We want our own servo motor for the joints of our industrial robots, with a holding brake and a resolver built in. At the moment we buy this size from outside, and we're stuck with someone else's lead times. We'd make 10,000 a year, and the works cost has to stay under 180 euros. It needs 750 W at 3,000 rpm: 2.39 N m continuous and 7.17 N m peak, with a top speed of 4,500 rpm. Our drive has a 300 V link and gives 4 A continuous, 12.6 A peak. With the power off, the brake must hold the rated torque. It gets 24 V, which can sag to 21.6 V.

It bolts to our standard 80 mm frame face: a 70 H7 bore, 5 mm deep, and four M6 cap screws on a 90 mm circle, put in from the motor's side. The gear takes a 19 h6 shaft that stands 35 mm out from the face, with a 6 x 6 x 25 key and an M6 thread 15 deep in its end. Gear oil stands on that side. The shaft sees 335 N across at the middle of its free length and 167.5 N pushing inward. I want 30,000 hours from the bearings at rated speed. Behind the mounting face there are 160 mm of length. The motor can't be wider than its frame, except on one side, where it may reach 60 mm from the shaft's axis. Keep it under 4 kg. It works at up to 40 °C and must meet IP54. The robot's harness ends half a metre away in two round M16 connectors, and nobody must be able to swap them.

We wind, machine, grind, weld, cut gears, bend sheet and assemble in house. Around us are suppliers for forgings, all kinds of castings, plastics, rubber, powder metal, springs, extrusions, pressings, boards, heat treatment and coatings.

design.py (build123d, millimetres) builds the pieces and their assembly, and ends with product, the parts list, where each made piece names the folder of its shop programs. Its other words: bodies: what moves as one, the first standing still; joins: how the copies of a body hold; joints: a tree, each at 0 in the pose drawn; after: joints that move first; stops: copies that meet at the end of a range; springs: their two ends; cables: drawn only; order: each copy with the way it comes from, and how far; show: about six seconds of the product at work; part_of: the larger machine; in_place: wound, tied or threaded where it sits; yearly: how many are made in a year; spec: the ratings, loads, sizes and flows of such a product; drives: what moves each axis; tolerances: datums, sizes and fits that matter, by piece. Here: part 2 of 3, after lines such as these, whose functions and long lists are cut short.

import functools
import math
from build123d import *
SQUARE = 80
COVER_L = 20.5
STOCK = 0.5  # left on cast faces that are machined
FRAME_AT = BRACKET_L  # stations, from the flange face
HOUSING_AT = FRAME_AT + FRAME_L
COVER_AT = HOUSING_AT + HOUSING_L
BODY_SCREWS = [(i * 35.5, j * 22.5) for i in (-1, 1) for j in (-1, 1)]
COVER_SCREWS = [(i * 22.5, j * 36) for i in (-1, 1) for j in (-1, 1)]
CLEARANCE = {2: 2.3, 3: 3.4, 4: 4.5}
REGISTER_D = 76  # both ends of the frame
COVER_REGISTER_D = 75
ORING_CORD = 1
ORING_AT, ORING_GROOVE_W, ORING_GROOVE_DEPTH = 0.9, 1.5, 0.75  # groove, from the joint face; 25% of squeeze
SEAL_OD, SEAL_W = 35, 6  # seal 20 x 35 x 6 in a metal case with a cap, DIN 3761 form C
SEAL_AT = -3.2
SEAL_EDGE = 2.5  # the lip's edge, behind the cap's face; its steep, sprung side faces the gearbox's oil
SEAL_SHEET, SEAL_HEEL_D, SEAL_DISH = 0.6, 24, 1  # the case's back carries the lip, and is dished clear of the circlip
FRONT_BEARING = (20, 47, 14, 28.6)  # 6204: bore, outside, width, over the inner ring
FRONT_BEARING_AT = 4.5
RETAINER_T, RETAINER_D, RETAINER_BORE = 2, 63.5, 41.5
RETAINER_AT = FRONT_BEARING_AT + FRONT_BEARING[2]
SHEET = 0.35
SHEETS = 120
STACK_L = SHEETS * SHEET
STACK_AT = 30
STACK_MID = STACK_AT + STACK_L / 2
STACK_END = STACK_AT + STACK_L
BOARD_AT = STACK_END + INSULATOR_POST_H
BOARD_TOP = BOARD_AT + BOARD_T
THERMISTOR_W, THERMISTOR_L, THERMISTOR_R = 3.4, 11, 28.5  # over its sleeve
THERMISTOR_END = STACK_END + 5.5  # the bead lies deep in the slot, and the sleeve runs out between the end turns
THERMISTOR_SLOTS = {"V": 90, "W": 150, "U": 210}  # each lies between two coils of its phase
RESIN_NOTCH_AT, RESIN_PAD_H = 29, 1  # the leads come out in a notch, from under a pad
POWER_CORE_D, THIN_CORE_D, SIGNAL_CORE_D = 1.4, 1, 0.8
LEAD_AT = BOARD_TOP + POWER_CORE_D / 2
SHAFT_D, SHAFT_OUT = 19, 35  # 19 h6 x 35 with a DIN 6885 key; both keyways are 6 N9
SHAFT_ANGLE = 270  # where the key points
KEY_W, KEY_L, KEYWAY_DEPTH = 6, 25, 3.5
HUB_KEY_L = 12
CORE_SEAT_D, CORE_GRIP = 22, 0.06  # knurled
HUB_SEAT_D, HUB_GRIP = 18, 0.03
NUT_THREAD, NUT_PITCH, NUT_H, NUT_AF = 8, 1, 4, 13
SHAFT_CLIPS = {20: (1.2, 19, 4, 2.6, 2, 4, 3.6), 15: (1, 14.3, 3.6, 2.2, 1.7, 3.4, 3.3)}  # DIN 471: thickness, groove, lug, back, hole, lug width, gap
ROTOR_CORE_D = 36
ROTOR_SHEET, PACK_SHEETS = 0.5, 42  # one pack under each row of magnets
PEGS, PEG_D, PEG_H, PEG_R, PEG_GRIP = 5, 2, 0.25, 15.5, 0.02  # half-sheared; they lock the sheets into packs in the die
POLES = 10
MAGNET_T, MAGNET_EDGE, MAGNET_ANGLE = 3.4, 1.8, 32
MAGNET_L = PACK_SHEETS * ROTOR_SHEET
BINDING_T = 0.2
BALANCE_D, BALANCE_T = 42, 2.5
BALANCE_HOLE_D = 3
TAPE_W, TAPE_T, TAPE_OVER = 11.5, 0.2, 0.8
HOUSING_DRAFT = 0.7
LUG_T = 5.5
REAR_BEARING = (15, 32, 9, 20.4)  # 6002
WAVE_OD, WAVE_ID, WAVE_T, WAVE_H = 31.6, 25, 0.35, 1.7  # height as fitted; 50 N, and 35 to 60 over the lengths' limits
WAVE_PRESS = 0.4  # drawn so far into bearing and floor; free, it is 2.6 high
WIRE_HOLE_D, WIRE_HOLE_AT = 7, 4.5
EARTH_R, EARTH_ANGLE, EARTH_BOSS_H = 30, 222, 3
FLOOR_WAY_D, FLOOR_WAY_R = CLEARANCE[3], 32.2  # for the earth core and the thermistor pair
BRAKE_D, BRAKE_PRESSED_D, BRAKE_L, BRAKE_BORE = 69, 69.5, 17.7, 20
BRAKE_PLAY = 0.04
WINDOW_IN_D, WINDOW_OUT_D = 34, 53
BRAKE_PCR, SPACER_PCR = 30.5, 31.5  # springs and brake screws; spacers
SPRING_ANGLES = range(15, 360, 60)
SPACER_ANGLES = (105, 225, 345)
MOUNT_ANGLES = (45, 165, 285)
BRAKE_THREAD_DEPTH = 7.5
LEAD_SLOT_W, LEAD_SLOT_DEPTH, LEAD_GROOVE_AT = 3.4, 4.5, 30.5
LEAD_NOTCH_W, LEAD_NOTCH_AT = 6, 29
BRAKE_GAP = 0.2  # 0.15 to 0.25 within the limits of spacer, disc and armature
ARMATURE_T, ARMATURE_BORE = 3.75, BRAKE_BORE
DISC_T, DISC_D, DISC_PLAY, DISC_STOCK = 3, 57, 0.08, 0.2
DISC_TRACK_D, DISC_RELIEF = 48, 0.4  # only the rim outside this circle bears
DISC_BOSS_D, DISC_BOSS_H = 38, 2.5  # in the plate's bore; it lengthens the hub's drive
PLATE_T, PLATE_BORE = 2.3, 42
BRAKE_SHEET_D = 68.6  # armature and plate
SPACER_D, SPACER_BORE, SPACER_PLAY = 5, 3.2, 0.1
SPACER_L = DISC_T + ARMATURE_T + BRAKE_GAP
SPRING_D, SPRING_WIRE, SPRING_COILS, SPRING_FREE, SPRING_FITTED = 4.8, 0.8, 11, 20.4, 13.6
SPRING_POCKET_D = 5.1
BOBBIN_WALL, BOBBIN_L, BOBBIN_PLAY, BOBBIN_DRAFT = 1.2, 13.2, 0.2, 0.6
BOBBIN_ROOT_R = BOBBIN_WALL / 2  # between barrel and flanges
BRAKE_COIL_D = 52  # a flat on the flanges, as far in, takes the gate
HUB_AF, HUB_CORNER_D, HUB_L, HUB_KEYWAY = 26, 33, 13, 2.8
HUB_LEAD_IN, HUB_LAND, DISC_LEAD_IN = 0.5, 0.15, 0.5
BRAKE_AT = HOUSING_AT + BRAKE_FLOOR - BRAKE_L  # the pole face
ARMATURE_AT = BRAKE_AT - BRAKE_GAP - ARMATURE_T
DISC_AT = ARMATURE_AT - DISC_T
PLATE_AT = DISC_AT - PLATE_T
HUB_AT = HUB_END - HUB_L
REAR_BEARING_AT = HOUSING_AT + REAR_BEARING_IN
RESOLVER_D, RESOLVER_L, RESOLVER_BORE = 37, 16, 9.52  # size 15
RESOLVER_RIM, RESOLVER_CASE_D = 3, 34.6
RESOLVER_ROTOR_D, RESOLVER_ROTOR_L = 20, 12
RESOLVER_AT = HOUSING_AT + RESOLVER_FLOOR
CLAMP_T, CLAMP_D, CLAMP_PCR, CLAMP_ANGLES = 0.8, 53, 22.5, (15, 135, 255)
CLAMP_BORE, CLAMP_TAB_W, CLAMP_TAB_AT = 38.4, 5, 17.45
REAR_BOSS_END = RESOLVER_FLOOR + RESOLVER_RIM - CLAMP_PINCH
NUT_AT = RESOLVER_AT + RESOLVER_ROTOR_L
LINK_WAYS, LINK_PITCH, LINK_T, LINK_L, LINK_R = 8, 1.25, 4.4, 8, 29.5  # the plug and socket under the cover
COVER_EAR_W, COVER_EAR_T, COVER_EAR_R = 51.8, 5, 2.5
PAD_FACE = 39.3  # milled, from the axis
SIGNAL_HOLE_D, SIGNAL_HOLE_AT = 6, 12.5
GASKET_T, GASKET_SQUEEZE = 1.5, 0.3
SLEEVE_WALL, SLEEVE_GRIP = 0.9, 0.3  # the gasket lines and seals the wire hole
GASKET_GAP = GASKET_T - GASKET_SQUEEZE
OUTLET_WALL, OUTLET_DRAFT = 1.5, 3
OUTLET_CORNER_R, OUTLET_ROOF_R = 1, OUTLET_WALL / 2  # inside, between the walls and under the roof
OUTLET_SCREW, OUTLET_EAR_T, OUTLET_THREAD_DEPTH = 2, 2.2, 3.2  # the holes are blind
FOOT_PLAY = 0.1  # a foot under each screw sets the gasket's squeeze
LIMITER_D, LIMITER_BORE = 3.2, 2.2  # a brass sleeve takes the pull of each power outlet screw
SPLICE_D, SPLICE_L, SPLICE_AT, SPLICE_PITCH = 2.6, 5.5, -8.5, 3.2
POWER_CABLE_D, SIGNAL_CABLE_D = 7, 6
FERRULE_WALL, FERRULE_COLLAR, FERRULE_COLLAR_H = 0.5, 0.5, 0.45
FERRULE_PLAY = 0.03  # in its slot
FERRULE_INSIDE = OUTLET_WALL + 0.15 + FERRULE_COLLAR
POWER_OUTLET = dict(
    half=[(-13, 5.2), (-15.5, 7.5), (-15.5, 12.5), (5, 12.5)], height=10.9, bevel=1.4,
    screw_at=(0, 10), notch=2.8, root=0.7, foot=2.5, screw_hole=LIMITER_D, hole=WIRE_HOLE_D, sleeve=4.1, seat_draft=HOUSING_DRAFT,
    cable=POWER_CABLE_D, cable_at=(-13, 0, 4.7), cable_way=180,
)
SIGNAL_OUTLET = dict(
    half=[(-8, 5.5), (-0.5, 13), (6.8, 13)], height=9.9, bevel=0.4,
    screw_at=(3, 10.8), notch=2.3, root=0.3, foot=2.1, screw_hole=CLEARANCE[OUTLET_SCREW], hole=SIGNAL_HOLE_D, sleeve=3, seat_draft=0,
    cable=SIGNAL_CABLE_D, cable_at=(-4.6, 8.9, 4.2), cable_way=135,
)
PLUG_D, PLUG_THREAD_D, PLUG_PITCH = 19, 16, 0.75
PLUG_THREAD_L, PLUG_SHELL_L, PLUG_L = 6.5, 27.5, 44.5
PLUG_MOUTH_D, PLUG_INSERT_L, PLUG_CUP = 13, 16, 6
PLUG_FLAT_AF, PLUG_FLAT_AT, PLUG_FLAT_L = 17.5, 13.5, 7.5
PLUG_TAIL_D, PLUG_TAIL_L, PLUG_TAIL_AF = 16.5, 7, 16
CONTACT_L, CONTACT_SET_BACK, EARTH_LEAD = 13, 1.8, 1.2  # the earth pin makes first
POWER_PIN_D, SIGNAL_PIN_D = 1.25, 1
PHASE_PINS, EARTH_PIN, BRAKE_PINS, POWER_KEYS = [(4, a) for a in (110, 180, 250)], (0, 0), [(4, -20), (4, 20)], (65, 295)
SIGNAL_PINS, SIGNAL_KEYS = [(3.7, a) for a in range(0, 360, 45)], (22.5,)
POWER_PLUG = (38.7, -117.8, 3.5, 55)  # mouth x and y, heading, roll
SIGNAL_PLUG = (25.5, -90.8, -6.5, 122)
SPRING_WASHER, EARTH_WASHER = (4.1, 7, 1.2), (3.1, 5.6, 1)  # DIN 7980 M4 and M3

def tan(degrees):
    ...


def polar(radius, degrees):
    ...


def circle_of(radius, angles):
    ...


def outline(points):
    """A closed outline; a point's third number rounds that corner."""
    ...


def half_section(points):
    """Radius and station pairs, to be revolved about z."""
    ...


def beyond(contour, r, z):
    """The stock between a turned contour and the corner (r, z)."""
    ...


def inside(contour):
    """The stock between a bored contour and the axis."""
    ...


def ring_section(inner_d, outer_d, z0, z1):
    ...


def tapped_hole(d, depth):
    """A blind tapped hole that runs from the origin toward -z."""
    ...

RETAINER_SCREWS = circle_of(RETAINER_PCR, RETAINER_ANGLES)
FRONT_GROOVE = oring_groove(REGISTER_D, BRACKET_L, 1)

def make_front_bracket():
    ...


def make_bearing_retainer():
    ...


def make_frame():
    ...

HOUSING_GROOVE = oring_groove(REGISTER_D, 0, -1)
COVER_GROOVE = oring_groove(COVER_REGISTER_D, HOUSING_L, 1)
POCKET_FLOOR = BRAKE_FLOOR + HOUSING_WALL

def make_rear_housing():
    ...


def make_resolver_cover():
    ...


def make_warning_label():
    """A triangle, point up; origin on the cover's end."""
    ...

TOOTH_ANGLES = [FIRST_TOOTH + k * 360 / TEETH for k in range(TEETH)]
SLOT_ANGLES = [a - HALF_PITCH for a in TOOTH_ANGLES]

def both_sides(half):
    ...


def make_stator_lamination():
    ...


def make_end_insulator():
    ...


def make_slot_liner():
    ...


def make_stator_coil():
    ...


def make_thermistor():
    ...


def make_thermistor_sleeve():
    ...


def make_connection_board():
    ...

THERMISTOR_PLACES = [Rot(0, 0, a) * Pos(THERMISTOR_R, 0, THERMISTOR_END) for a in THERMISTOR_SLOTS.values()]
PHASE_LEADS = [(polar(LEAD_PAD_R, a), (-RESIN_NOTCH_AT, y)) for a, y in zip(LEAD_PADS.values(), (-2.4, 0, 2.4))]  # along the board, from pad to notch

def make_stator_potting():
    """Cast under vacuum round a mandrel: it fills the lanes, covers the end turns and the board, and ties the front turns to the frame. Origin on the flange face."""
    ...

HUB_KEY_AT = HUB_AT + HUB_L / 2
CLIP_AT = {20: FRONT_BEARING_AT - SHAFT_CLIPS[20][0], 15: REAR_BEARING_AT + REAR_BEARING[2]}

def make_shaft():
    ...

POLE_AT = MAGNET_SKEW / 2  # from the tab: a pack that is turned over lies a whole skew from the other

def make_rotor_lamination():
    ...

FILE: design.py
def make_rotor_magnet():  # crowned for a sine-shaped field
    core, half = ROTOR_CORE_D / 2, MAGNET_ANGLE / 2
    with BuildPart() as magnet:
        with BuildSketch():
            with BuildLine():
                ThreePointArc(polar(core, -half), (core, 0), polar(core, half))
                ThreePointArc(polar(core + MAGNET_EDGE, -half), (core + MAGNET_T, 0), polar(core + MAGNET_EDGE, half))
                for side in (-half, half):
                    Line(polar(core, side), polar(core + MAGNET_EDGE, side))
            make_face()
        extrude(amount=MAGNET_L, dir=(0, 0, 1))
    return magnet.part


def tube(inner_d, outer_d, length):
    with BuildPart() as part:
        revolve(ring_section(inner_d, outer_d, 0, length), Axis.Z)
    return part.part


def make_magnet_binding():
    return tube(ROTOR_CORE_D + 2 * MAGNET_T, ROTOR_CORE_D + 2 * (MAGNET_T + BINDING_T), STACK_L)


def make_balance_ring():  # its holes take the last sheet's pegs and the balancing putty
    with BuildPart() as ring:
        with BuildSketch():
            Circle(BALANCE_D / 2)
            Circle(CORE_SEAT_D / 2, mode=Mode.SUBTRACT)
            with PolarLocations(PEG_R, POLES):
                Circle(BALANCE_HOLE_D / 2, mode=Mode.SUBTRACT)
        extrude(amount=BALANCE_T)
    return ring.part


def make_key(length, square_end=False):
    """DIN 6885; it lies along x, its underside on z = 0."""
    with BuildPart() as key:
        with BuildSketch():
            SlotOverall(length, KEY_W)
            if square_end:
                Rectangle(length / 2, KEY_W, align=(Align.MIN, Align.CENTER))
        extrude(amount=KEY_W)
        chamfer(key.faces().sort_by(Axis.Z)[0].edges() + key.faces().sort_by(Axis.Z)[-1].edges(), 0.3)
    return key.part


def make_key_tape():
    """One turn over shaft and key; its ends stand off, stuck together."""
    top = SHAFT_D / 2 - KEYWAY_DEPTH + KEY_W
    with BuildPart() as tape:
        with BuildSketch():
            for grow, mode in ((TAPE_T, Mode.ADD), (0, Mode.SUBTRACT)):
                r, corner = SHAFT_D / 2 + grow, (top + grow, KEY_W / 2 + grow / 2)
                touch = polar(r, math.degrees(math.atan2(corner[1], corner[0]) + math.acos(r / math.hypot(*corner))))
                Circle(r, mode=mode)
                add(outline(both_sides([touch, corner])), mode=mode)
                if grow:
                    add(outline([polar(r, 165), polar(r + 2.4, 128), polar(r, 126), polar(r - 1, 145)]))
        extrude(amount=TAPE_W)
    return tape.part


# ================================================================ brake
WINDOW_DEPTH = SPRING_FITTED - BRAKE_GAP  # the springs' pockets are as deep
SPACER_PLACES = circle_of(SPACER_PCR, SPACER_ANGLES)
BRAKE_REGISTER_R = (BRAKE_D - BRAKE_PLAY) / 2
BRAKE_CONTOUR = [(BRAKE_REGISTER_R - 0.6, BRAKE_L), (BRAKE_REGISTER_R, BRAKE_L - 0.6), (BRAKE_REGISTER_R, WINDOW_DEPTH), (BRAKE_PRESSED_D / 2 + 0.3, WINDOW_DEPTH - 1)]


def brake_plan():
    with BuildSketch() as plan:
        Circle(BRAKE_PRESSED_D / 2)
        with Locations((-LEAD_GROOVE_AT - LEAD_SLOT_W, 0)):  # earth and thermistor wires pass along the rim
            SlotOverall(2 * LEAD_SLOT_W, LEAD_SLOT_W, mode=Mode.SUBTRACT)
    return plan.sketch


def brake_pockets():
    """For the coil and the springs."""
    with BuildSketch() as pockets:
        Circle(WINDOW_OUT_D / 2)
        Circle(WINDOW_IN_D / 2, mode=Mode.SUBTRACT)
        with Locations(*circle_of(BRAKE_PCR, SPRING_ANGLES)):
            Circle(SPRING_POCKET_D / 2)
    return pockets.sketch


def lead_slot():
    """The coil's leads leave through the outer pole."""
    with BuildSketch() as slot:
        with Locations((-BRAKE_PCR, 0)):
            Rectangle(BRAKE_D - WINDOW_OUT_D, LEAD_SLOT_W)
    return slot.sketch


def make_brake_body():
    """The magnet's iron; origin on the pole face."""
    with BuildPart() as body:
        extrude(brake_plan(), BRAKE_L)
        Hole(BRAKE_BORE / 2)
        extrude(brake_pockets(), WINDOW_DEPTH, mode=Mode.SUBTRACT)
        extrude(lead_slot(), LEAD_SLOT_DEPTH, mode=Mode.SUBTRACT)
        revolve(beyond(BRAKE_CONTOUR, BRAKE_D, BRAKE_L + 1), Axis.Z, mode=Mode.SUBTRACT)
        with Locations(*[Pos(*p) * Rot(180, 0, 0) for p in SPACER_PLACES], *[Pos(*p, BRAKE_L) for p in circle_of(BRAKE_PCR, MOUNT_ANGLES)]):
            add(tapped_hole(3, BRAKE_THREAD_DEPTH), mode=Mode.SUBTRACT)
    return body.part


BOBBIN_BORE, BOBBIN_D = WINDOW_IN_D + BOBBIN_PLAY, WINDOW_OUT_D - 2 * BOBBIN_PLAY
BOBBIN_BARREL_D = BOBBIN_BORE + 2 * BOBBIN_WALL


def make_brake_bobbin():
    bore, rim, wall = BOBBIN_BORE / 2, BOBBIN_D / 2, BOBBIN_WALL
    lean = tan(BOBBIN_DRAFT) * (rim + 1)
    with BuildPart() as bobbin:
        with BuildSketch(Plane.XZ):  # the flanges thin toward the two slides
            for face, way in ((0, 1), (BOBBIN_L, -1)):
                add(outline([(-rim - 1, face), (rim + 1, face), (rim + 1, face + way * (wall - lean)), (0, face + way * wall), (-rim - 1, face + way * (wall - lean))]))
        extrude(amount=rim + 1, both=True)
        Cylinder(BOBBIN_BARREL_D / 2, BOBBIN_L, align=(Align.CENTER, Align.CENTER, Align.MIN))
        fillet([e for e in bobbin.edges().filter_by(GeomType.ELLIPSE)], BOBBIN_ROOT_R)
        revolve(half_section([(bore, 0), (rim, 0), (rim, BOBBIN_L), (bore + tan(BOBBIN_DRAFT) * BOBBIN_L, BOBBIN_L)]), Axis.Z, mode=Mode.INTERSECT)
        split(bisect_by=Plane.XZ.offset(-BRAKE_COIL_D / 2))
    return bobbin.part


def make_brake_coil():
    barrel, rim, length = BOBBIN_BARREL_D / 2, BRAKE_COIL_D / 2, BOBBIN_L - 2 * BOBBIN_WALL
    with BuildPart() as coil:
        revolve(half_section([(barrel, 0, BOBBIN_ROOT_R), (rim, 0), (rim, length), (barrel, length, BOBBIN_ROOT_R)]), Axis.Z)
    return coil.part


def brake_sheet(bore):
    """The ring that armature and plate share, with the notch for the leads."""
    with BuildSketch() as ring:
        Circle(BRAKE_SHEET_D / 2)
        Circle(bore / 2, mode=Mode.SUBTRACT)
        with Locations((-LEAD_NOTCH_AT - LEAD_NOTCH_W, 0)):
            SlotOverall(2 * LEAD_NOTCH_W, LEAD_NOTCH_W, mode=Mode.SUBTRACT)
    return ring.sketch


def make_brake_armature():
    with BuildPart() as armature:
        with BuildSketch():
            add(brake_sheet(ARMATURE_BORE))
            with Locations(*[Rot(0, 0, a) for a in SPACER_ANGLES]), Locations((SPACER_PCR + SPACER_D / 2, 0)):  # it slides on the spacers
                SlotCenterToCenter(SPACER_D, SPACER_D + SPACER_PLAY, mode=Mode.SUBTRACT)
        extrude(amount=ARMATURE_T)
    return armature.part


def make_brake_plate():
    with BuildPart() as plate:
        extrude(brake_sheet(PLATE_BORE), PLATE_T)
        with Locations(*SPACER_PLACES):
            Hole(CLEARANCE[3] / 2)
    return plate.part


def make_brake_spacer():
    return tube(SPACER_BORE, SPACER_D, SPACER_L)


def make_brake_spring():
    return tube(SPRING_D - 2 * SPRING_WIRE, SPRING_D, SPRING_FITTED)


def hub_corners(play=0):
    """A square on its corner, with the corners cut off."""
    tip = (HUB_CORNER_D + play) / 2
    flat = (HUB_AF + play) / math.sqrt(2) - tip
    return both_sides([(tip, flat), (flat, tip), (-flat, tip), (-tip, flat)])


def hub_square(play=0):
    return outline(hub_corners(play))


def hub_bore(stock=0):
    with BuildSketch() as bore:
        Circle(HUB_SEAT_D / 2 - stock)
        Rectangle(HUB_SEAT_D / 2 + HUB_KEYWAY, KEY_W + 0.03, align=(Align.MIN, Align.CENTER))
    return bore.sketch


def make_brake_hub(stock=0):
    """Alike at both ends; each chamfer ends in a land, and the bore's clears the root of the shaft's shoulder."""
    r = HUB_SEAT_D / 2 + HUB_LAND
    with BuildPart() as hub:
        extrude(Pos(0, 0, HUB_LEAD_IN) * hub_square(), HUB_L / 2 - HUB_LEAD_IN)
        extrude(Pos(0, 0, HUB_LEAD_IN) * hub_square(-2 * HUB_LAND), -HUB_LEAD_IN, taper=45)
        revolve(inside([(r + HUB_LEAD_IN, 0), (r, HUB_LEAD_IN)]), Axis.Z, mode=Mode.SUBTRACT)
        mirror(about=Plane.XY.offset(HUB_L / 2))
        extrude(hub_bore(stock), HUB_L, mode=Mode.SUBTRACT)
    return hub.part


def make_friction_disc(stock=0):
    """Origin on the face toward the armature; stock is what is taken off each track and off the sides of the square."""
    rim, track, boss, top, web = DISC_D / 2, DISC_TRACK_D / 2, DISC_BOSS_D / 2, DISC_T + DISC_BOSS_H, DISC_T - DISC_RELIEF
    with BuildPart() as disc:
        revolve(inside([
            (track - DISC_RELIEF, DISC_RELIEF), (track + stock, -stock), (rim, -stock), (rim, DISC_T + stock), (track + stock, DISC_T + stock),
            (track - DISC_RELIEF, web), (boss + 0.3, web, 1), (boss, top, 0.5),
        ]), Axis.Z)
        extrude(hub_square(DISC_PLAY - 2 * stock), top, mode=Mode.SUBTRACT)
        extrude(Pos(0, 0, top) * hub_square(DISC_PLAY + 2 * DISC_LEAD_IN), -DISC_LEAD_IN - stock, taper=45, mode=Mode.SUBTRACT)
    return disc.part


# ================================================================ resolver
def make_resolver_stator():
    bore, case, rim = RESOLVER_ROTOR_D / 2 + 0.3, RESOLVER_CASE_D / 2, RESOLVER_D / 2 - 0.01
    with BuildPart() as stator:
        revolve(half_section([
            (bore, 0.8), (case - 1.3, 0.8), (case - 1.3, 0), (rim - 0.4, 0), (rim, 0.4), (rim, RESOLVER_RIM), (case, RESOLVER_RIM), (case, RESOLVER_L),
            (case - 1, RESOLVER_L), (case - 1, RESOLVER_L - 3), (case - 1.6, RESOLVER_L - 3), (case - 1.6, RESOLVER_L - 0.4, 1.5), (bore + 1, RESOLVER_L - 0.4, 1.5),
            (bore + 1, RESOLVER_L - 3), (bore, RESOLVER_L - 3),
        ]), Axis.Z)
    return stator.part


def make_resolver_rotor():
    bore, sleeve, core = RESOLVER_BORE / 2, RESOLVER_BORE / 2 + 2, RESOLVER_ROTOR_D / 2
    with BuildPart() as rotor:
        revolve(half_section([
            (bore + 0.4, 0), (sleeve, 0), (sleeve, 0.8), (core, 0.8), (core, 4.5), (core - 1, 4.5), (core - 1, 7), (core, 7), (core, 10), (core - 1, 10),
            (core - 1, RESOLVER_ROTOR_L - 0.5, 0.8), (sleeve, RESOLVER_ROTOR_L - 0.5), (sleeve, RESOLVER_ROTOR_L), (bore, RESOLVER_ROTOR_L), (bore, 0.4),
        ]), Axis.Z)
    return rotor.part


def make_resolver_clamp():
    """Screwed flat on its bosses; a tab midway between each two screws presses the resolver's rim."""
    with BuildPart() as clamp:
        with BuildSketch():
            Circle(CLAMP_D / 2)
            Circle(CLAMP_BORE / 2, mode=Mode.SUBTRACT)
            with PolarLocations(CLAMP_TAB_AT + 2, len(CLAMP_ANGLES), CLAMP_ANGLES[0] + 180):
                RectangleRounded(4, CLAMP_TAB_W, CLAMP_T)
            with Locations(*circle_of(CLAMP_PCR, CLAMP_ANGLES)):
                Circle(CLEARANCE[3] / 2, mode=Mode.SUBTRACT)
        extrude(amount=CLAMP_T)
    return clamp.part


LINK_W = (LINK_WAYS + 1.4) * LINK_PITCH  # of the plug


def link_nose():
    """The plug's section, with its key; the row of contacts runs along z."""
    with BuildSketch(Plane.XZ) as nose:
        with Locations((0, LINK_W / 2 + 0.6)):
            Rectangle(LINK_T - 1.6, LINK_W)
        with Locations((LINK_T / 2 - 0.8, LINK_PITCH * 2)):
            Rectangle(0.8, 1)
    return nose.sketch


def make_link_socket():
    """Origin on its mouth, which faces +y."""
    with BuildPart() as socket:
        Box(LINK_T, LINK_L, LINK_W + 1.2, align=(Align.CENTER, Align.MAX, Align.MIN))
        extrude(link_nose(), LINK_L / 2, mode=Mode.SUBTRACT)
    return socket.part


def make_link_plug():
    with BuildPart() as plug:
        extrude(link_nose(), LINK_L / 2, both=True)
    return plug.part


# ================================================================ outlets
def outlet_plan(o):
    return outline([(*p, 0.8) for p in both_sides(o["half"])])


def outlet_screws(o):
    x, y = o["screw_at"]
    return [(x, -y), (x, y)]


def outlet_feet(o, grow=0):
    """From each screw out to the outlet's rear corner."""
    x, y, r = *o["screw_at"], o["foot"] + grow
    with BuildSketch() as feet:
        for side in (-1, 1):
            add(outline([(x - r, side * (y - r), r), (x + 10, side * (y - r)), (x + 10, side * (y + 10)), (x - r, side * (y + 10))]))
        add(outlet_plan(o), mode=Mode.INTERSECT)
    return feet.sketch


def outlet_room(o):
    """The hollow, seen from the open side."""
    with BuildSketch() as room:
        add(offset(outline(both_sides(o["half"])), -OUTLET_WALL, kind=Kind.INTERSECTION, mode=Mode.PRIVATE))
        for x, y in outlet_screws(o):
            reach = o["notch"] + 1.1
            with Locations((x, y)):
                Circle(reach, mode=Mode.SUBTRACT)
            with Locations((x + 5, y + math.copysign(5 - reach, y))):
                Rectangle(10, 10, mode=Mode.SUBTRACT)
            with Locations((x, y + math.copysign(5, y))):
                Rectangle(2 * reach, 10, mode=Mode.SUBTRACT)
        offset(amount=-OUTLET_CORNER_R)  # in and out again, which rounds the corners
        offset(amount=OUTLET_CORNER_R)
    return room.sketch


def cable_plane(o):
    """On the wall's outer face at the cable's centre: z along the cable, outward, and y up."""
    way = Vector(*polar(1, o["cable_way"]))
    return Plane(o["cable_at"], x_dir=Vector(0, 0, 1).cross(way), z_dir=way)


def cable_slot(o):
    """The ferrule drops into this slot from the open side; behind the wall it widens for the collar."""
    neck, down = o["cable"] / 2 + FERRULE_WALL + FERRULE_PLAY, o["cable_at"][2] + 1
    with BuildPart() as cut:
        for r, start, draft in ((neck, 0.3, OUTLET_DRAFT), (neck + FERRULE_COLLAR_H, FERRULE_COLLAR + FERRULE_PLAY - FERRULE_INSIDE, 1)):
            with BuildSketch(cable_plane(o).offset(start)):
                Circle(r)
                add(outline([(-r, 0), (-r - tan(draft) * down, -down), (r + tan(draft) * down, -down), (r, 0)]))
            extrude(amount=-start - FERRULE_INSIDE - 0.1)
    return cut.part


def outlet_hollow(o):
    with BuildPart() as hollow:
        extrude(outlet_room(o), o["height"] - OUTLET_WALL, taper=0.7)
        fillet(hollow.faces().sort_by(Axis.Z)[-1].edges(), OUTLET_ROOF_R)
        add(cable_slot(o))
    return hollow.part


def outlet_block(o):
    with BuildPart() as block:
        extrude(outlet_plan(o), o["height"], taper=OUTLET_DRAFT)
    return block.part


def outlet_scallops(o):
    """The screws' heads sit in them; the root is rounded as far as the head leaves room."""
    with BuildPart() as scallops:
        with BuildSketch(Plane.XY.offset(OUTLET_EAR_T)):
            with Locations(*[(x, y + math.copysign(3, y)) for x, y in outlet_screws(o)]):
                SlotCenterToCenter(6, 2 * o["notch"], rotation=90)
        extrude(amount=o["height"], taper=-0.7)
        fillet(scallops.edges().group_by(Axis.Z)[0], o["root"])
    return scallops.part


def make_outlet(o):
    wide = o["half"][-1][1] - tan(OUTLET_DRAFT) * o["height"]
    with BuildPart() as outlet:
        add(outlet_block(o))
        with BuildSketch(Plane.YZ):  # its two roof edges along x are bevelled
            with Locations((-wide - 1, o["height"] + 1), (wide + 1, o["height"] + 1)):
                RegularPolygon(o["bevel"] + 2, 4)
        extrude(amount=20, both=True, mode=Mode.SUBTRACT)
        add(outlet_scallops(o), mode=Mode.SUBTRACT)
        extrude(outlet_feet(o), GASKET_T, dir=(0, 0, -1))
        split(bisect_by=Plane((-WIRE_HOLE_AT - STOCK, 0, -GASKET_GAP), z_dir=(tan(o["seat_draft"]), 0, 1)))  # their soles follow the casting's draft
        with Locations(*outlet_screws(o)):
            Hole(o["screw_hole"] / 2, OUTLET_EAR_T + 1)
        add(outlet_hollow(o), mode=Mode.SUBTRACT)
    return outlet.part


GASKET_AT = -GASKET_GAP - GASKET_SQUEEZE / 2


def make_gasket(o):
    """Its origin is the outlet's; a saddle closes the slot under the ferrule."""
    r = o["cable"] / 2 + FERRULE_WALL
    with BuildPart() as gasket:
        with BuildSketch(Plane.XY.offset(GASKET_AT)):
            add(outlet_plan(o))
            add(outlet_feet(o, FOOT_PLAY), mode=Mode.SUBTRACT)
        extrude(amount=GASKET_T)
        with BuildSketch(Plane.XY.offset(GASKET_AT)):
            Circle((o["hole"] + SLEEVE_GRIP) / 2)
        extrude(amount=-o["sleeve"], taper=0.6)
        Hole(o["hole"] / 2 - SLEEVE_WALL)  # potted with silicone round the cores
        with BuildSketch(cable_plane(o).offset(-0.1)):
            with Locations((0, -o["cable_at"][2])):
                Rectangle(2 * r, o["cable_at"][2] - r / 2, align=(Align.CENTER, Align.MIN))
            Circle(r - 0.1, mode=Mode.SUBTRACT)
        extrude(amount=0.2 - OUTLET_WALL)
    return gasket.part


def make_ferrule(o):
    """Fast on the jacket; its collars take the pull. Origin on the wall's outer face."""
    bore, neck, collar = o["cable"] / 2, o["cable"] / 2 + FERRULE_WALL, o["cable"] / 2 + FERRULE_WALL + FERRULE_COLLAR_H
    with BuildPart() as ferrule:
        revolve(half_section([
            (bore, -FERRULE_INSIDE), (collar, -FERRULE_INSIDE), (collar, FERRULE_COLLAR - FERRULE_INSIDE), (neck, FERRULE_COLLAR - FERRULE_INSIDE),
            (neck, 0), (collar, 0), (collar, FERRULE_COLLAR), (neck, FERRULE_COLLAR), (neck, 1.6), (bore, 1.6),
        ]), Axis.Z)
    return ferrule.part


LIMITER_L = OUTLET_EAR_T + GASKET_GAP + tan(HOUSING_DRAFT) * (WIRE_HOLE_AT + STOCK)  # down to the casting


def make_limiter():
    return tube(LIMITER_BORE, LIMITER_D, LIMITER_L)


def make_splice():  # a crimp in a shrink sleeve that is lined with adhesive
    with BuildPart() as splice:
        add(tube(POWER_CORE_D, SPLICE_D, SPLICE_L))
        chamfer(splice.edges().filter_by(GeomType.CIRCLE).group_by(SortBy.RADIUS)[-1], 0.3)
    return splice.part


# ================================================================ connectors; origin in the mouth, z toward the cable
def make_plug_shell():
    r, thread, mouth = PLUG_D / 2, PLUG_THREAD_D / 2, PLUG_MOUTH_D / 2
    crests = [p for k in range(5) for p in ((thread, 1.9 + k * PLUG_PITCH, 0.45), (thread - 0.14, 1.9 + (k + 0.5) * PLUG_PITCH, 0.45))]
    with BuildPart() as shell:
        revolve(half_section([
            (mouth, 0), (thread - 0.5, 0, 0.4), (thread - 0.3, 1.1), *crests, (thread - 0.14, PLUG_THREAD_L), (r, PLUG_THREAD_L, 0.5),
            (r, PLUG_SHELL_L - 0.3, 0.4), (r - 1.5, PLUG_SHELL_L - 0.3), (r - 1.5, PLUG_SHELL_L + 6), (mouth, PLUG_SHELL_L + 6),
        ]), Axis.Z)
        with BuildSketch(Plane.XY.offset(PLUG_FLAT_AT)):  # spanner flats
            with PolarLocations(PLUG_FLAT_AF / 2 + 1, 2):
                Rectangle(2, PLUG_D)
        extrude(amount=PLUG_FLAT_L, mode=Mode.SUBTRACT)
    return shell.part


def make_plug_gland(cable_d):
    r, start = PLUG_D / 2, PLUG_SHELL_L + 0.3
    with BuildPart() as gland:
        revolve(half_section([
            (r - 1.5, start), (r, start, 0.4), (r, PLUG_L - PLUG_TAIL_L), (PLUG_TAIL_D / 2 + 0.3, PLUG_L, 1.2), (cable_d / 2, PLUG_L),
            (cable_d / 2, PLUG_SHELL_L + 6), (r - 1.5, PLUG_SHELL_L + 6),
        ]), Axis.Z)
        with BuildSketch(Plane.XY.offset(PLUG_L)):
            with PolarLocations(PLUG_TAIL_AF / 2 + 1, 4, 45):
                Rectangle(2, PLUG_D)
        extrude(amount=-4.5, mode=Mode.SUBTRACT)
    return gland.part


def make_plug_insert(pins, keys):
    """pins: the places of each size of pin."""
    with BuildPart() as insert:
        revolve(half_section([(0, PLUG_CUP), (PLUG_MOUTH_D / 2 - 0.7, PLUG_CUP), (PLUG_MOUTH_D / 2 - 0.7, 0.2), (PLUG_MOUTH_D / 2, 0.2), (PLUG_MOUTH_D / 2, PLUG_INSERT_L), (0, PLUG_INSERT_L)]), Axis.Z)
        for d, places in pins.items():
            with Locations(*[polar(*p) for p in places]):
                Hole(d / 2)
        with BuildSketch(Plane.XY.offset(0.2)):  # coding keys
            with Locations(*[Rot(0, 0, a) for a in keys]), Locations((PLUG_MOUTH_D / 2 - 0.9, 0)):
                Rectangle(1, 1.2)
        extrude(amount=PLUG_CUP)
    return insert.part


def make_plug_contact(d):
    with BuildPart() as contact:
        Cylinder(d / 2, CONTACT_L, align=(Align.CENTER, Align.CENTER, Align.MAX))
        fillet(contact.edges().sort_by(Axis.Z)[0], 0.4 * d)
    return contact.part


# ================================================================ standard parts
def make_bearing_inner(bore, outside, width, over):
    with BuildPart() as ring:
        revolve(half_section([(bore / 2, 0, 0.8), (over / 2, 0), (over / 2, width), (bore / 2, width, 0.8)]), Axis.Z)
    return ring.part


def make_bearing_outer(bore, outside, width, over):
    """With its balls and seals."""
    lip = outside / 2 - (outside - bore) * 0.12
    with BuildPart() as ring:
        revolve(half_section([
            (over / 2 + 0.05, 0.3), (lip, 0.3), (lip, 0), (outside / 2, 0, 0.8), (outside / 2, width, 0.8), (lip, width), (lip, width - 0.3), (over / 2 + 0.05, width - 0.3),
        ]), Axis.Z)
    return ring.part


def make_seal_case():
    """Origin on the cap, which faces the gearbox."""
    r, hole, t, heel = SEAL_OD / 2, FRONT_BEARING[0] / 2 + 0.9, SEAL_SHEET, SEAL_W - SEAL_DISH
    with BuildPart() as case:
        revolve(half_section([
            (hole, 0), (r, 0, 0.3), (r, SEAL_W - 0.5), (r - 0.5, SEAL_W), (r - 1.5, SEAL_W), (SEAL_HEEL_D / 2, heel),
            (SEAL_HEEL_D / 2, heel - t), (r - 1.5, SEAL_W - t), (r - 1, SEAL_W - t), (r - 1, t), (hole, t),
        ]), Axis.Z)
    return case.part


def make_seal_lip():
    r, edge, heel = FRONT_BEARING[0] / 2, SEAL_EDGE, SEAL_W - SEAL_DISH
    with BuildPart() as lip:
        revolve(half_section([
            (r - 0.1, edge), (r + 1.4, edge - 1.3), (r + 2.8, edge - 1), (r + 2.8, edge + 0.8), (r + 1.8, edge + 1.3),
            (SEAL_HEEL_D / 2, heel - SEAL_SHEET), (SEAL_HEEL_D / 2, heel), (r + 1.1, heel),
        ]), Axis.Z)
    return lip.part


def make_oring(register_d):
    with BuildPart() as ring:
        Torus((register_d - ORING_GROOVE_DEPTH) / 2, ORING_CORD / 2)
    return ring.part


def make_wave_washer():
    wave = (WAVE_H + WAVE_PRESS - WAVE_T) / 2
    rims = [Edge.make_spline([(*polar(d / 2, a), wave + wave * math.cos(math.radians(3 * a))) for a in range(0, 360, 10)], periodic=True) for d in (WAVE_ID, WAVE_OD)]
    with BuildPart() as washer:
        extrude(Face.make_surface_from_curves(*rims), amount=WAVE_T, dir=(0, 0, 1))
    return washer.part


def make_shaft_circlip(d):
    thick, groove, lug, back, hole, wide, gap = SHAFT_CLIPS[d]
    inner, across = groove / 2, gap / 2 + wide / 2
    with BuildPart() as ring:
        with BuildSketch():
            with Locations((0, 0.2 * back)):
                Circle(inner + 0.8 * back)
            with Locations((-across, -0.6 * inner), (across, -0.6 * inner)):
                Rectangle(wide, inner + lug, align=(Align.CENTER, Align.MAX))
            Circle(inner + lug, mode=Mode.INTERSECT)
            Circle(inner, mode=Mode.SUBTRACT)
            Rectangle(gap, inner + 2 * lug, align=(Align.CENTER, Align.MAX), mode=Mode.SUBTRACT)
            down = math.sqrt((inner + lug - hole) ** 2 - across**2)
            with Locations((-across, -down), (across, -down)):
                Circle(hole / 2, mode=Mode.SUBTRACT)
        extrude(amount=thick)
    return ring.part


def shank(d, length):
    return [(0, -length), (0.38 * d, -length), (d / 2, 0.12 * d - length), (d / 2, 0)]


def make_cap_screw(d, length):
    head, key = {3: (5.5, 2.5), 4: (7, 3)}[d]
    with BuildPart() as screw:
        revolve(half_section([*shank(d, length), (head / 2, 0), (head / 2, d, 0.1 * d), (0, d)]), Axis.Z)
        with BuildSketch(Plane.XY.offset(d)):
            RegularPolygon(key / 2, 6, major_radius=False)
        extrude(amount=-0.55 * d, mode=Mode.SUBTRACT)
    return screw.part


def make_button_screw(d, length):
    head, high, key = 1.9 * d, 0.55 * d, 2
    with BuildPart() as screw:
        revolve(half_section([*shank(d, length), (head / 2, 0), (head / 2, 0.25), (0.4 * head, 0.7 * high, 1.2), (0.22 * head, high), (0, high)]), Axis.Z)
        with BuildSketch(Plane.XY.offset(high)):
            RegularPolygon(key / 2, 6, major_radius=False)
        extrude(amount=-1.1, mode=Mode.SUBTRACT)
    return screw.part


def make_pan_screw(d, length):
    head, high = {2: (4, 1.6), 3: (5.6, 2.4)}[d]
    with BuildPart() as screw:
        revolve(half_section([*shank(d, length), (head / 2, 0), (head / 2, high, 0.55 * high), (0, high)]), Axis.Z)
        for turn in (0, 90):
            with BuildSketch(Plane.XZ.rotated((0, 0, turn))):
                Polygon((-0.1 * head, 0.3 * high), (0.1 * head, 0.3 * high), (0.28 * head, high), (-0.28 * head, high), align=None)
            extrude(amount=0.06 * head, both=True, mode=Mode.SUBTRACT)
    return screw.part


def make_spring_washer(sizes):
    with BuildPart() as washer:
        add(tube(*sizes))
        Box(4, 0.5, 4, align=(Align.MIN, Align.CENTER, Align.CENTER), mode=Mode.SUBTRACT)
    return washer.part


def make_resolver_nut():
    with BuildPart() as nut:
        with BuildSketch():
            RegularPolygon(NUT_AF / 2, 6, major_radius=False)
        extrude(amount=NUT_H)
        revolve(half_section([(NUT_THREAD / 2, 0), (NUT_AF / 2, 0), (NUT_AF / 2 + 2, NUT_H / 2), (NUT_AF / 2, NUT_H), (NUT_THREAD / 2, NUT_H)]), Axis.Z, mode=Mode.INTERSECT)
    return nut.part


LUG_SHEET, LUG_BARREL_D, LUG_LENGTH = 0.75, 3.3, 9


def make_earth_lug():
    with BuildPart() as lug:
        with BuildSketch():
            Circle(2.85)
            Rectangle(4.8, 2.8, align=(Align.MIN, Align.CENTER))
            Circle(1.6, mode=Mode.SUBTRACT)
        extrude(amount=LUG_SHEET)
        with BuildSketch(Plane.YZ.offset(LUG_LENGTH)):
            with Locations((0, LUG_BARREL_D / 2)):
                Circle(LUG_BARREL_D / 2)
                Circle(LUG_BARREL_D / 2 - LUG_SHEET, mode=Mode.SUBTRACT)
        extrude(amount=-4.8)
    return lug.part


# ================================================================ places
MOTOR = Location(Plane.YZ.shift_origin((0, 0, SQUARE / 2)))
FLIP = Rot(180, 0, 0)


def at(station, angle=0, xy=(0, 0)):
    """On the stator, so far behind the flange face."""
    return MOTOR * Pos(*xy, station) * Rot(0, 0, angle)


def on_shaft(station, angle=0):
    return at(station, SHAFT_ANGLE + angle)


def in_keyway(station, seat_d):
    return on_shaft(station) * Pos(seat_d / 2 - KEYWAY_DEPTH, 0, 0) * Rot(0, 90, 0)


def on_side(station, face):
    return Pos(station, -face - GASKET_GAP, SQUARE / 2) * Location(Plane.XZ)


def on_floor(x, y, heading, roll):
    return Pos(x, y, PLUG_D / 2) * Rot(0, 0, heading) * Location(Plane.YZ) * Rot(0, 0, -roll)


POWER_AT = on_side(HOUSING_AT + WIRE_HOLE_AT, SQUARE / 2)
SIGNAL_AT = on_side(COVER_AT + SIGNAL_HOLE_AT, PAD_FACE)
POWER_FERRULE_AT = POWER_AT * Location(cable_plane(POWER_OUTLET))
SIGNAL_FERRULE_AT = SIGNAL_AT * Location(cable_plane(SIGNAL_OUTLET))

POWER_PLUG_AT, SIGNAL_PLUG_AT = on_floor(*POWER_PLUG), on_floor(*SIGNAL_PLUG)
LUG_AT = at(HOUSING_AT + POCKET_FLOOR + EARTH_BOSS_H, EARTH_ANGLE - 100, polar(EARTH_R, EARTH_ANGLE))
BOBBIN_AT = BRAKE_AT + WINDOW_DEPTH - BOBBIN_L
CLAMP_AT = HOUSING_AT + REAR_BOSS_END
MAGNET_PLACES = [on_shaft(z, first + k * 360 / POLES) for z, first in ((STACK_AT, -POLE_AT), (STACK_MID, POLE_AT)) for k in range(POLES)]
PACKS = [on_shaft(STACK_MID) * FLIP, on_shaft(STACK_MID)]  # back to back, their pegs outward
LINK_AT = at(HOUSING_AT + POCKET_FLOOR, 0, (LINK_R, 0))
LIMITER_AT = OUTLET_EAR_T - LIMITER_L
SPLICE_PLACES = [
    POWER_AT * Pos(SPLICE_AT, column * SPLICE_PITCH, POWER_OUTLET["cable_at"][2] + row * SPLICE_PITCH) * Rot(0, 90, 0) for row in (-0.5, 0.5) for column in (-1, 0, 1)
]


def pin_place(plug_at, pin, lead=0):
    return plug_at * Pos(*polar(*pin), CONTACT_SET_BACK + CONTACT_L - lead)


POWER_CONTACTS = [*[pin_place(POWER_PLUG_AT, pin) for pin in PHASE_PINS], pin_place(POWER_PLUG_AT, EARTH_PIN, EARTH_LEAD)]
BRAKE_CONTACTS = [pin_place(POWER_PLUG_AT, pin) for pin in BRAKE_PINS]
SIGNAL_CONTACTS = [pin_place(SIGNAL_PLUG_AT, pin) for pin in SIGNAL_PINS]

if __name__ == "__main__":
    stator_lamination, rotor_lamination = make_stator_lamination(), make_rotor_lamination()
    insulator, liner, coil, magnet = make_end_insulator(), make_slot_liner(), make_stator_coil(), make_rotor_magnet()
    balance_ring, spacer, spring = make_balance_ring(), make_brake_spacer(), make_brake_spring()
    thermistor, thermistor_sleeve, limiter, splice = make_thermistor(), make_thermistor_sleeve(), make_limiter(), make_splice()
    power_contact, signal_contact = make_plug_contact(POWER_PIN_D), make_plug_contact(SIGNAL_PIN_D)
    body_screw, spring_washer, oring = make_cap_screw(4, 75), make_spring_washer(SPRING_WASHER), make_oring(REGISTER_D)
    plate_screw, mount_screw, clamp_screw = make_button_screw(3, 16), make_cap_screw(3, 10), make_pan_screw(3, 6)
    retainer_screw, cover_screw, outlet_screw = make_button_screw(3, 8), make_pan_screw(3, 12), make_pan_screw(OUTLET_SCREW, 6)
    assembly = Compound(children=[
        at(0) * make_front_bracket(),  # Front bracket-1
        at(FRAME_AT) * make_frame(),  # Frame-1
        at(HOUSING_AT) * make_rear_housing(),  # Rear housing-1
        at(COVER_AT) * make_resolver_cover(),  # Resolver cover-1
        at(COVER_AT + COVER_L) * make_warning_label(),  # Warning label-1
        *[at(HOUSING_AT + LUG_T, 0, p) * spring_washer for p in BODY_SCREWS],  # Spring washer
        *[at(HOUSING_AT + LUG_T + SPRING_WASHER[2], 0, p) * body_screw for p in BODY_SCREWS],  # Body screw
        *[at(COVER_AT + COVER_EAR_T, 0, p) * cover_screw for p in COVER_SCREWS],  # Cover screw, thread lock
        at(sum(FRONT_GROOVE[1:]) / 2) * oring,  # Frame O-ring-1
        at(HOUSING_AT + sum(HOUSING_GROOVE[1:]) / 2) * oring,  # Frame O-ring-2
        at(HOUSING_AT + sum(COVER_GROOVE[1:]) / 2) * make_oring(COVER_REGISTER_D),  # Cover O-ring-1
        at(SEAL_AT) * make_seal_case(),  # Shaft seal case-1
        at(SEAL_AT) * make_seal_lip(),  # Shaft seal lip-1
        at(FRONT_BEARING_AT) * make_bearing_outer(*FRONT_BEARING),  # Front bearing outer ring-1
        at(FRONT_BEARING_AT) * make_bearing_inner(*FRONT_BEARING),  # Front bearing inner ring-1
        at(RETAINER_AT) * make_bearing_retainer(),  # Bearing retainer-1
        *[at(RETAINER_AT + RETAINER_T, 0, p) * retainer_screw for p in RETAINER_SCREWS],  # Retainer screw, thread lock
        at(REAR_BEARING_AT) * make_bearing_outer(*REAR_BEARING),  # Rear bearing outer ring-1
        at(REAR_BEARING_AT) * make_bearing_inner(*REAR_BEARING),  # Rear bearing inner ring-1
        at(REAR_BEARING_AT + REAR_BEARING[2] - WAVE_PRESS / 2) * make_wave_washer(),  # Wave washer-1
        *[at(STACK_AT + k * SHEET) * stator_lamination for k in range(SHEETS)],  # Stator lamination
        at(STACK_AT) * FLIP * insulator,  # End insulator-1
        at(STACK_END) * insulator,  # End insulator-2
        *[at(STACK_MID, a) * liner for a in SLOT_ANGLES],  # Slot liner
        *[at(STACK_MID, a) * coil for a in TOOTH_ANGLES],  # Stator coil
        *[at(0) * place * thermistor for place in THERMISTOR_PLACES],  # Thermistor
        *[at(0) * place * thermistor_sleeve for place in THERMISTOR_PLACES],  # Thermistor sleeve
        at(BOARD_AT) * make_connection_board(),  # Connection board-1
        at(0) * make_stator_potting(),  # Stator potting-1
        on_shaft(0) * make_shaft(),  # Shaft-1
        *[pack * Pos(0, 0, k * ROTOR_SHEET) * rotor_lamination for pack in PACKS for k in range(PACK_SHEETS)],  # Rotor lamination
        *[place * magnet for place in MAGNET_PLACES],  # Rotor magnet
        on_shaft(STACK_AT) * make_magnet_binding(),  # Magnet binding-1
        *[pack * Pos(0, 0, MAGNET_L) * Rot(0, 0, POLE_AT) * balance_ring for pack in PACKS],  # Balance ring
        on_shaft(CLIP_AT[20]) * make_shaft_circlip(20),  # Front circlip-1
        on_shaft(CLIP_AT[15]) * make_shaft_circlip(15),  # Rear circlip-1
        in_keyway(KEY_L / 2 - SHAFT_OUT, SHAFT_D) * make_key(KEY_L, True),  # Shaft key-1
        on_shaft(-SHAFT_OUT - TAPE_OVER) * make_key_tape(),  # Key tape-1
        in_keyway(HUB_KEY_AT, HUB_SEAT_D) * make_key(HUB_KEY_L),  # Hub key-1
        on_shaft(HUB_AT) * make_brake_hub(),  # Brake hub-1
        on_shaft(ARMATURE_AT) * FLIP * make_friction_disc(),  # Friction disc-1
        at(BRAKE_AT) * make_brake_body(),  # Brake body-1
        at(BOBBIN_AT) * make_brake_bobbin(),  # Brake bobbin-1
        at(BOBBIN_AT + BOBBIN_WALL) * make_brake_coil(),  # Brake coil-1
        *[at(BRAKE_AT - BRAKE_GAP, 0, p) * spring for p in circle_of(BRAKE_PCR, SPRING_ANGLES)],  # Brake spring
        at(ARMATURE_AT) * make_brake_armature(),  # Brake armature-1
        *[at(DISC_AT, 0, p) * spacer for p in SPACER_PLACES],  # Brake spacer
        at(PLATE_AT) * make_brake_plate(),  # Brake plate-1
        *[at(PLATE_AT, 0, p) * FLIP * plate_screw for p in SPACER_PLACES],  # Plate screw, thread lock
        *[at(HOUSING_AT + POCKET_FLOOR, 0, p) * mount_screw for p in circle_of(BRAKE_PCR, MOUNT_ANGLES)],  # Brake screw, thread lock
        LUG_AT * make_earth_lug(),  # Earth lug-1
        LUG_AT * Pos(0, 0, LUG_SHEET) * make_spring_washer(EARTH_WASHER),  # Earth washer-1
        LUG_AT * Pos(0, 0, LUG_SHEET + EARTH_WASHER[2]) * make_pan_screw(3, 6),  # Earth screw-1
        at(RESOLVER_AT) * make_resolver_stator(),  # Resolver stator-1
        on_shaft(RESOLVER_AT) * make_resolver_rotor(),  # Resolver rotor-1
        on_shaft(NUT_AT) * make_resolver_nut(),  # Resolver nut, thread lock-1
        at(CLAMP_AT) * make_resolver_clamp(),  # Resolver clamp-1
        *[at(CLAMP_AT + CLAMP_T, 0, p) * clamp_screw for p in circle_of(CLAMP_PCR, CLAMP_ANGLES)],  # Clamp screw, thread lock
        LINK_AT * make_link_socket(),  # Link socket-1
        LINK_AT * make_link_plug(),  # Link plug-1
        POWER_AT * make_outlet(POWER_OUTLET),  # Power outlet-1
        POWER_AT * make_gasket(POWER_OUTLET),  # Power gasket-1
        POWER_FERRULE_AT * make_ferrule(POWER_OUTLET),  # Power ferrule-1
        *[POWER_AT * Pos(*p, LIMITER_AT) * limiter for p in outlet_screws(POWER_OUTLET)],  # Screw sleeve
        *[place * splice for place in SPLICE_PLACES],  # Splice
        *[POWER_AT * Pos(*p, OUTLET_EAR_T) * outlet_screw for p in outlet_screws(POWER_OUTLET)],  # Power outlet screw, thread lock
        SIGNAL_AT * make_outlet(SIGNAL_OUTLET),  # Feedback outlet-1
        SIGNAL_AT * make_gasket(SIGNAL_OUTLET),  # Feedback gasket-1
        SIGNAL_FERRULE_AT * make_ferrule(SIGNAL_OUTLET),  # Feedback ferrule-1
        *[SIGNAL_AT * Pos(*p, OUTLET_EAR_T) * outlet_screw for p in outlet_screws(SIGNAL_OUTLET)],  # Feedback outlet screw, thread lock
        POWER_PLUG_AT * make_plug_shell(),  # Power plug shell-1
        POWER_PLUG_AT * make_plug_gland(POWER_CABLE_D),  # Power plug gland-1
        POWER_PLUG_AT * make_plug_insert({POWER_PIN_D: [*PHASE_PINS, EARTH_PIN], SIGNAL_PIN_D: BRAKE_PINS}, POWER_KEYS),  # Power plug insert-1
        *[place * power_contact for place in POWER_CONTACTS],  # Power plug contact
        *[place * signal_contact for place in BRAKE_CONTACTS],  # Power plug brake contact
        SIGNAL_PLUG_AT * make_plug_shell(),  # Feedback plug shell-1
        SIGNAL_PLUG_AT * make_plug_gland(SIGNAL_CABLE_D),  # Feedback plug gland-1
        SIGNAL_PLUG_AT * make_plug_insert({SIGNAL_PIN_D: SIGNAL_PINS}, SIGNAL_KEYS),  # Feedback plug insert-1
        *[place * signal_contact for place in SIGNAL_CONTACTS],  # Feedback plug contact
    ])


# ================================================================ product
def copies(name, count):
    return [f"{name}-{k + 1}" for k in range(count)]


def made(folder, material, finish, **more):
    return {"folder": folder, "material": material, "finish": finish, **more}


def bought(name, material, finish, grams, **more):
    return {"bought": name, "material": material, "finish": finish, "grams": grams, **more}


def run(d, colour, points, start, end):
    """A cable on the stator through these points, with its direction at each end."""
    points = [Vector(p) for p in points]
    ways = [Vector(start), *[(b - p).normalized() + (p - a).normalized() for a, p, b in zip(points, points[1:], points[2:])], Vector(end)]
    return {"d": d, "finish": colour, "through": [["stator", [round(v, 2) for v in p], [round(v, 3) for v in way.normalized()]] for p, way in zip(points, ways)]}


def point(place, x=0, y=0, z=0):
    return (place * Pos(x, y, z)).position


def heading(place):
    return Plane(place).z_dir


def inner(x, y, station):
    return point(MOTOR, x, y, station)


REAR, FRONT, INWARD = Vector(1, 0, 0), Vector(-1, 0, 0), Vector(0, 1, 0)
JACKET_END = PLUG_SHELL_L + 2  # in the plug, behind its gland
POWER_LOOP = [
    (62, -45.8, 39.4), (51, -46, 37.5), (35, -46, 36.2), (15, -45.8, 34.6), (0, -43.8, 32.9), (-13.7, -38, 29.6), (-26.4, -29.3, 27), (-38.2, -17.8, 25), (-46.4, -4.3, 23.5),
    (-48.9, 11.5, 22), (-45.6, 25.6, 21), (-36.6, 38.4, 20), (-23.2, 49.8, 19), (-8.3, 56.7, 18), (15, 62, 15.5), (55, 64, 10), (100, 63, 5.5), (150, 59.5, 3.6), (186, 52.5, 3.6),
    (201, 41.6, 3.6), (215, 27.3, 3.6), (225.5, 6.7, 3.6), (227.4, -17.2, 3.6), (221.6, -40.3, 3.6), (211.6, -59.8, 3.6), (196.2, -78, 3.6), (177.2, -92.5, 3.6), (157.6, -101.8, 3.6),
    (135, -108, 4.5), (112.3, -112.3, 7), (97, -114.2, 9),
]
SIGNAL_LOOP = [
    (122, -45, 55.7), (111.4, -46, 58.3), (100.5, -47, 58.5), (87, -48.8, 57.7), (69, -52, 55.8), (52.8, -52, 52.1), (33.8, -49.5, 47.3), (15.5, -46, 43), (0.4, -43.5, 40.3),
    (-12.9, -36.5, 36.3), (-22.8, -25.2, 31), (-29.7, -10.5, 25.5), (-32.8, 3.8, 22), (-31.8, 15, 21.7), (-26.4, 26, 21.7), (-15.8, 37.5, 21.5), (-1, 46, 20.5), (40, 51, 14),
    (100, 48, 6), (142, 39, 3.1), (164, 25, 3.1), (179, 10.3, 3.1), (186.4, -4, 3.1), (192.5, -22.4, 3.1), (193.7, -43.3, 3.1), (187.8, -63, 3.1), (175.4, -78, 3.1), (160.4, -87.8, 3.1),
    (142.2, -94.5, 3.1), (119, -98.3, 4.5), (98, -99.3, 7), (83, -97.7, 9),
]
CABLES = [
    run(POWER_CABLE_D, "#262422 rubber", [point(POWER_FERRULE_AT, z=-FERRULE_INSIDE), *POWER_LOOP, point(POWER_PLUG_AT, z=JACKET_END)], heading(POWER_FERRULE_AT), -heading(POWER_PLUG_AT)),
    run(SIGNAL_CABLE_D, "#262422 rubber", [point(SIGNAL_FERRULE_AT, z=-FERRULE_INSIDE), *SIGNAL_LOOP, point(SIGNAL_PLUG_AT, z=JACKET_END)], heading(SIGNAL_FERRULE_AT), -heading(SIGNAL_PLUG_AT)),
]

PHASE_COLOURS, EARTH_COLOUR, BRAKE_COLOUR, THERMISTOR_COLOUR = ("red plastic", "white plastic", "black plastic"), "#9cc22e plastic", "yellow plastic", "brown plastic"
RESOLVER_COLOURS = [f"{colour} plastic" for colour in ("white", "orange", "red", "black", "yellow", "blue")]
SIGNAL_COLOURS = 2 * [THERMISTOR_COLOUR] + RESOLVER_COLOURS  # the link's ways, from the floor up
SERVICE_LOOP_R, THERMISTOR_LOOP_R, THERMISTOR_LOOP_AT = 30, 24.3, BOARD_AT - 1.2
WIRE_HOLE, SIGNAL_HOLE, FLOOR_AT = HOUSING_AT + WIRE_HOLE_AT, COVER_AT + SIGNAL_HOLE_AT, HOUSING_AT + POCKET_FLOOR


def power_core(d, colour, splice, y, lane, points, end):
    """From the jacket's end through its splice and the housing's hole, at y and lane from its centre, then on inside."""
    in_jacket = point(POWER_FERRULE_AT, z=-FERRULE_INSIDE)
    start = in_jacket + 0.7 * (point(splice) - REAR * (point(splice) - in_jacket).X - in_jacket)
    through = [point(splice, z=share * SPLICE_L) for share in (0, 0.5, 1)]
    return run(d, colour, [start, *through, *[inner(x, y, WIRE_HOLE + lane) for x in (-41, -35.8)], *[inner(*p) for p in points]], REAR, end)


def phase_core(colour, splice, y, pad, notch):
    return power_core(POWER_CORE_D, colour, splice, y, 0.25, [(notch[0] - 1, 0.9 * notch[1], LEAD_AT), (*pad, BOARD_TOP)], (inner(*pad, 0) - inner(*notch, 0)).normalized() + FRONT)


def link_way(k, y):
    """On the back of the link's plug or socket."""
    return LINK_R, y, FLOOR_AT + LINK_W / 2 + 0.6 + (k - (LINK_WAYS - 1) / 2) * LINK_PITCH


def signal_core(k, colour):
    """Half a turn round the resolver to the link's plug, so that the cover lifts off with its cable on."""
    y, lane, way = 0.9 * (k % 2 - 0.5), 0.9 * (k // 2 - 1.5), link_way(k, LINK_L / 2)
    loop = [(*polar(SERVICE_LOOP_R - y, angle), SIGNAL_HOLE + lane + share * (way[2] - SIGNAL_HOLE - lane)) for angle, share in ((160, 0), (130, 0), (100, 0.2), (70, 0.55), (40, 0.9))]
    points = [(-39.5, y, SIGNAL_HOLE + lane), (-35, y, SIGNAL_HOLE + lane), *loop, way]
    return run(SIGNAL_CORE_D, colour, [point(SIGNAL_FERRULE_AT, -y, lane, -FERRULE_INSIDE), *[inner(*p) for p in points]], -heading(SIGNAL_FERRULE_AT), Vector(0, 0, -1))


def resolver_lead(k, colour):
    way, station = link_way(k, -LINK_L), RESOLVER_AT + RESOLVER_L / 2 + (k - 2) * 0.9
    points = [way, (*polar(LINK_R, -30), (3 * way[2] + station) / 4), (*polar(LINK_R - 1, -50), (way[2] + 3 * station) / 4), (*polar(RESOLVER_CASE_D / 2 + 5, -72), station), (*polar(RESOLVER_CASE_D / 2, -80), station)]
    return run(SIGNAL_CORE_D, colour, [inner(*p) for p in points], Vector(0, 0, -1), Vector(0, 0, 1))


def thermistor_arc(start, end):
    """Out of the slot at start, and under the board to the angle end."""
    steps = max(2, round(abs(end - start) / 20))
    side = math.copysign(0.6, end - start)
    return [(*polar(THERMISTOR_R + side, start), THERMISTOR_END), *[(*polar(THERMISTOR_LOOP_R, start + (end - start) * k / steps), THERMISTOR_LOOP_AT) for k in range(1, steps)]]


def thermistor_link(start, end):
    return run(SIGNAL_CORE_D, THERMISTOR_COLOUR, [inner(*p) for p in (*thermistor_arc(start, end), thermistor_arc(end, start)[0])], REAR, FRONT)


def thermistor_lead(k, slot):
    """From one end of the chain through the board's notch, along the brake's rim and under the resolver to the link's socket."""
    y, way = 0.5 - k, 0.7 - FLOOR_WAY_R
    points = [
        *thermistor_arc(slot, 180), (-RESIN_NOTCH_AT, 2 * y, THERMISTOR_LOOP_AT + 0.4), (way, 2 * y, BOARD_TOP), *[(way, y, z) for z in (PLATE_AT, BRAKE_AT + 5, FLOOR_AT)],
        *[(*polar(SERVICE_LOOP_R + 1 + y, angle), FLOOR_AT + rise) for angle, rise in ((188, 6), (215, 9.5), (250, 8), (285, 5.5), (320, 2 + k))], link_way(k, -LINK_L),
    ]
    return run(SIGNAL_CORE_D, THERMISTOR_COLOUR, [inner(*p) for p in points], REAR, Vector(0, 0, 1))


def plug_core(plug_at, contact, d, colour):
    """From the jacket's end to a contact."""
    x, y, _ = (plug_at.inverse() * contact).position
    return run(d, colour, [point(plug_at, x / 2, y / 2, JACKET_END), point(plug_at, x, y, PLUG_INSERT_L)], -heading(plug_at), -heading(plug_at))


CHAIN = list(THERMISTOR_SLOTS.values())
CABLES += [
    *[phase_core(colour, splice, y, *lead) for colour, splice, y, lead in zip(PHASE_COLOURS, SPLICE_PLACES, (-1.5, 0, 1.5), PHASE_LEADS)],
    power_core(POWER_CORE_D, EARTH_COLOUR, SPLICE_PLACES[4], 0, 1.8, [
        *[(-FLOOR_WAY_R - 0.8, 0, z) for z in (PLATE_AT + 0.5, BRAKE_AT + 5, FLOOR_AT - 0.5)],
        *[point(MOTOR.inverse() * LUG_AT, LUG_LENGTH + beyond_lug, 0, LUG_BARREL_D / 2) for beyond_lug in (6, -2)],
    ], -Plane(LUG_AT).x_dir),
    *[
        power_core(THIN_CORE_D, BRAKE_COLOUR, splice, y, 1.5, [(-30.4, y, PLATE_AT + 0.5), (-30, y * 0.7, BRAKE_AT - 1), (-BRAKE_COIL_D / 2, y * 0.6, BRAKE_AT + 3)], INWARD)
        for splice, y in zip(SPLICE_PLACES[3::2], (-1.4, 1.4))
    ],
    *[thermistor_link(a, b) for a, b in zip(CHAIN, CHAIN[1:])], thermistor_lead(0, CHAIN[0]), thermistor_lead(1, CHAIN[-1]),
    *[resolver_lead(k, colour) for k, colour in enumerate(RESOLVER_COLOURS, 2)],
    *[signal_core(k, colour) for k, colour in enumerate(SIGNAL_COLOURS)],
    *[plug_core(POWER_PLUG_AT, contact, POWER_CORE_D, colour) for contact, colour in zip(POWER_CONTACTS, (*PHASE_COLOURS, EARTH_COLOUR))],
    *[plug_core(POWER_PLUG_AT, contact, THIN_CORE_D, BRAKE_COLOUR) for contact in BRAKE_CONTACTS],
    *[plug_core(SIGNAL_PLUG_AT, contact, SIGNAL_CORE_D, colour) for contact, colour in zip(SIGNAL_CONTACTS, SIGNAL_COLOURS)],
]
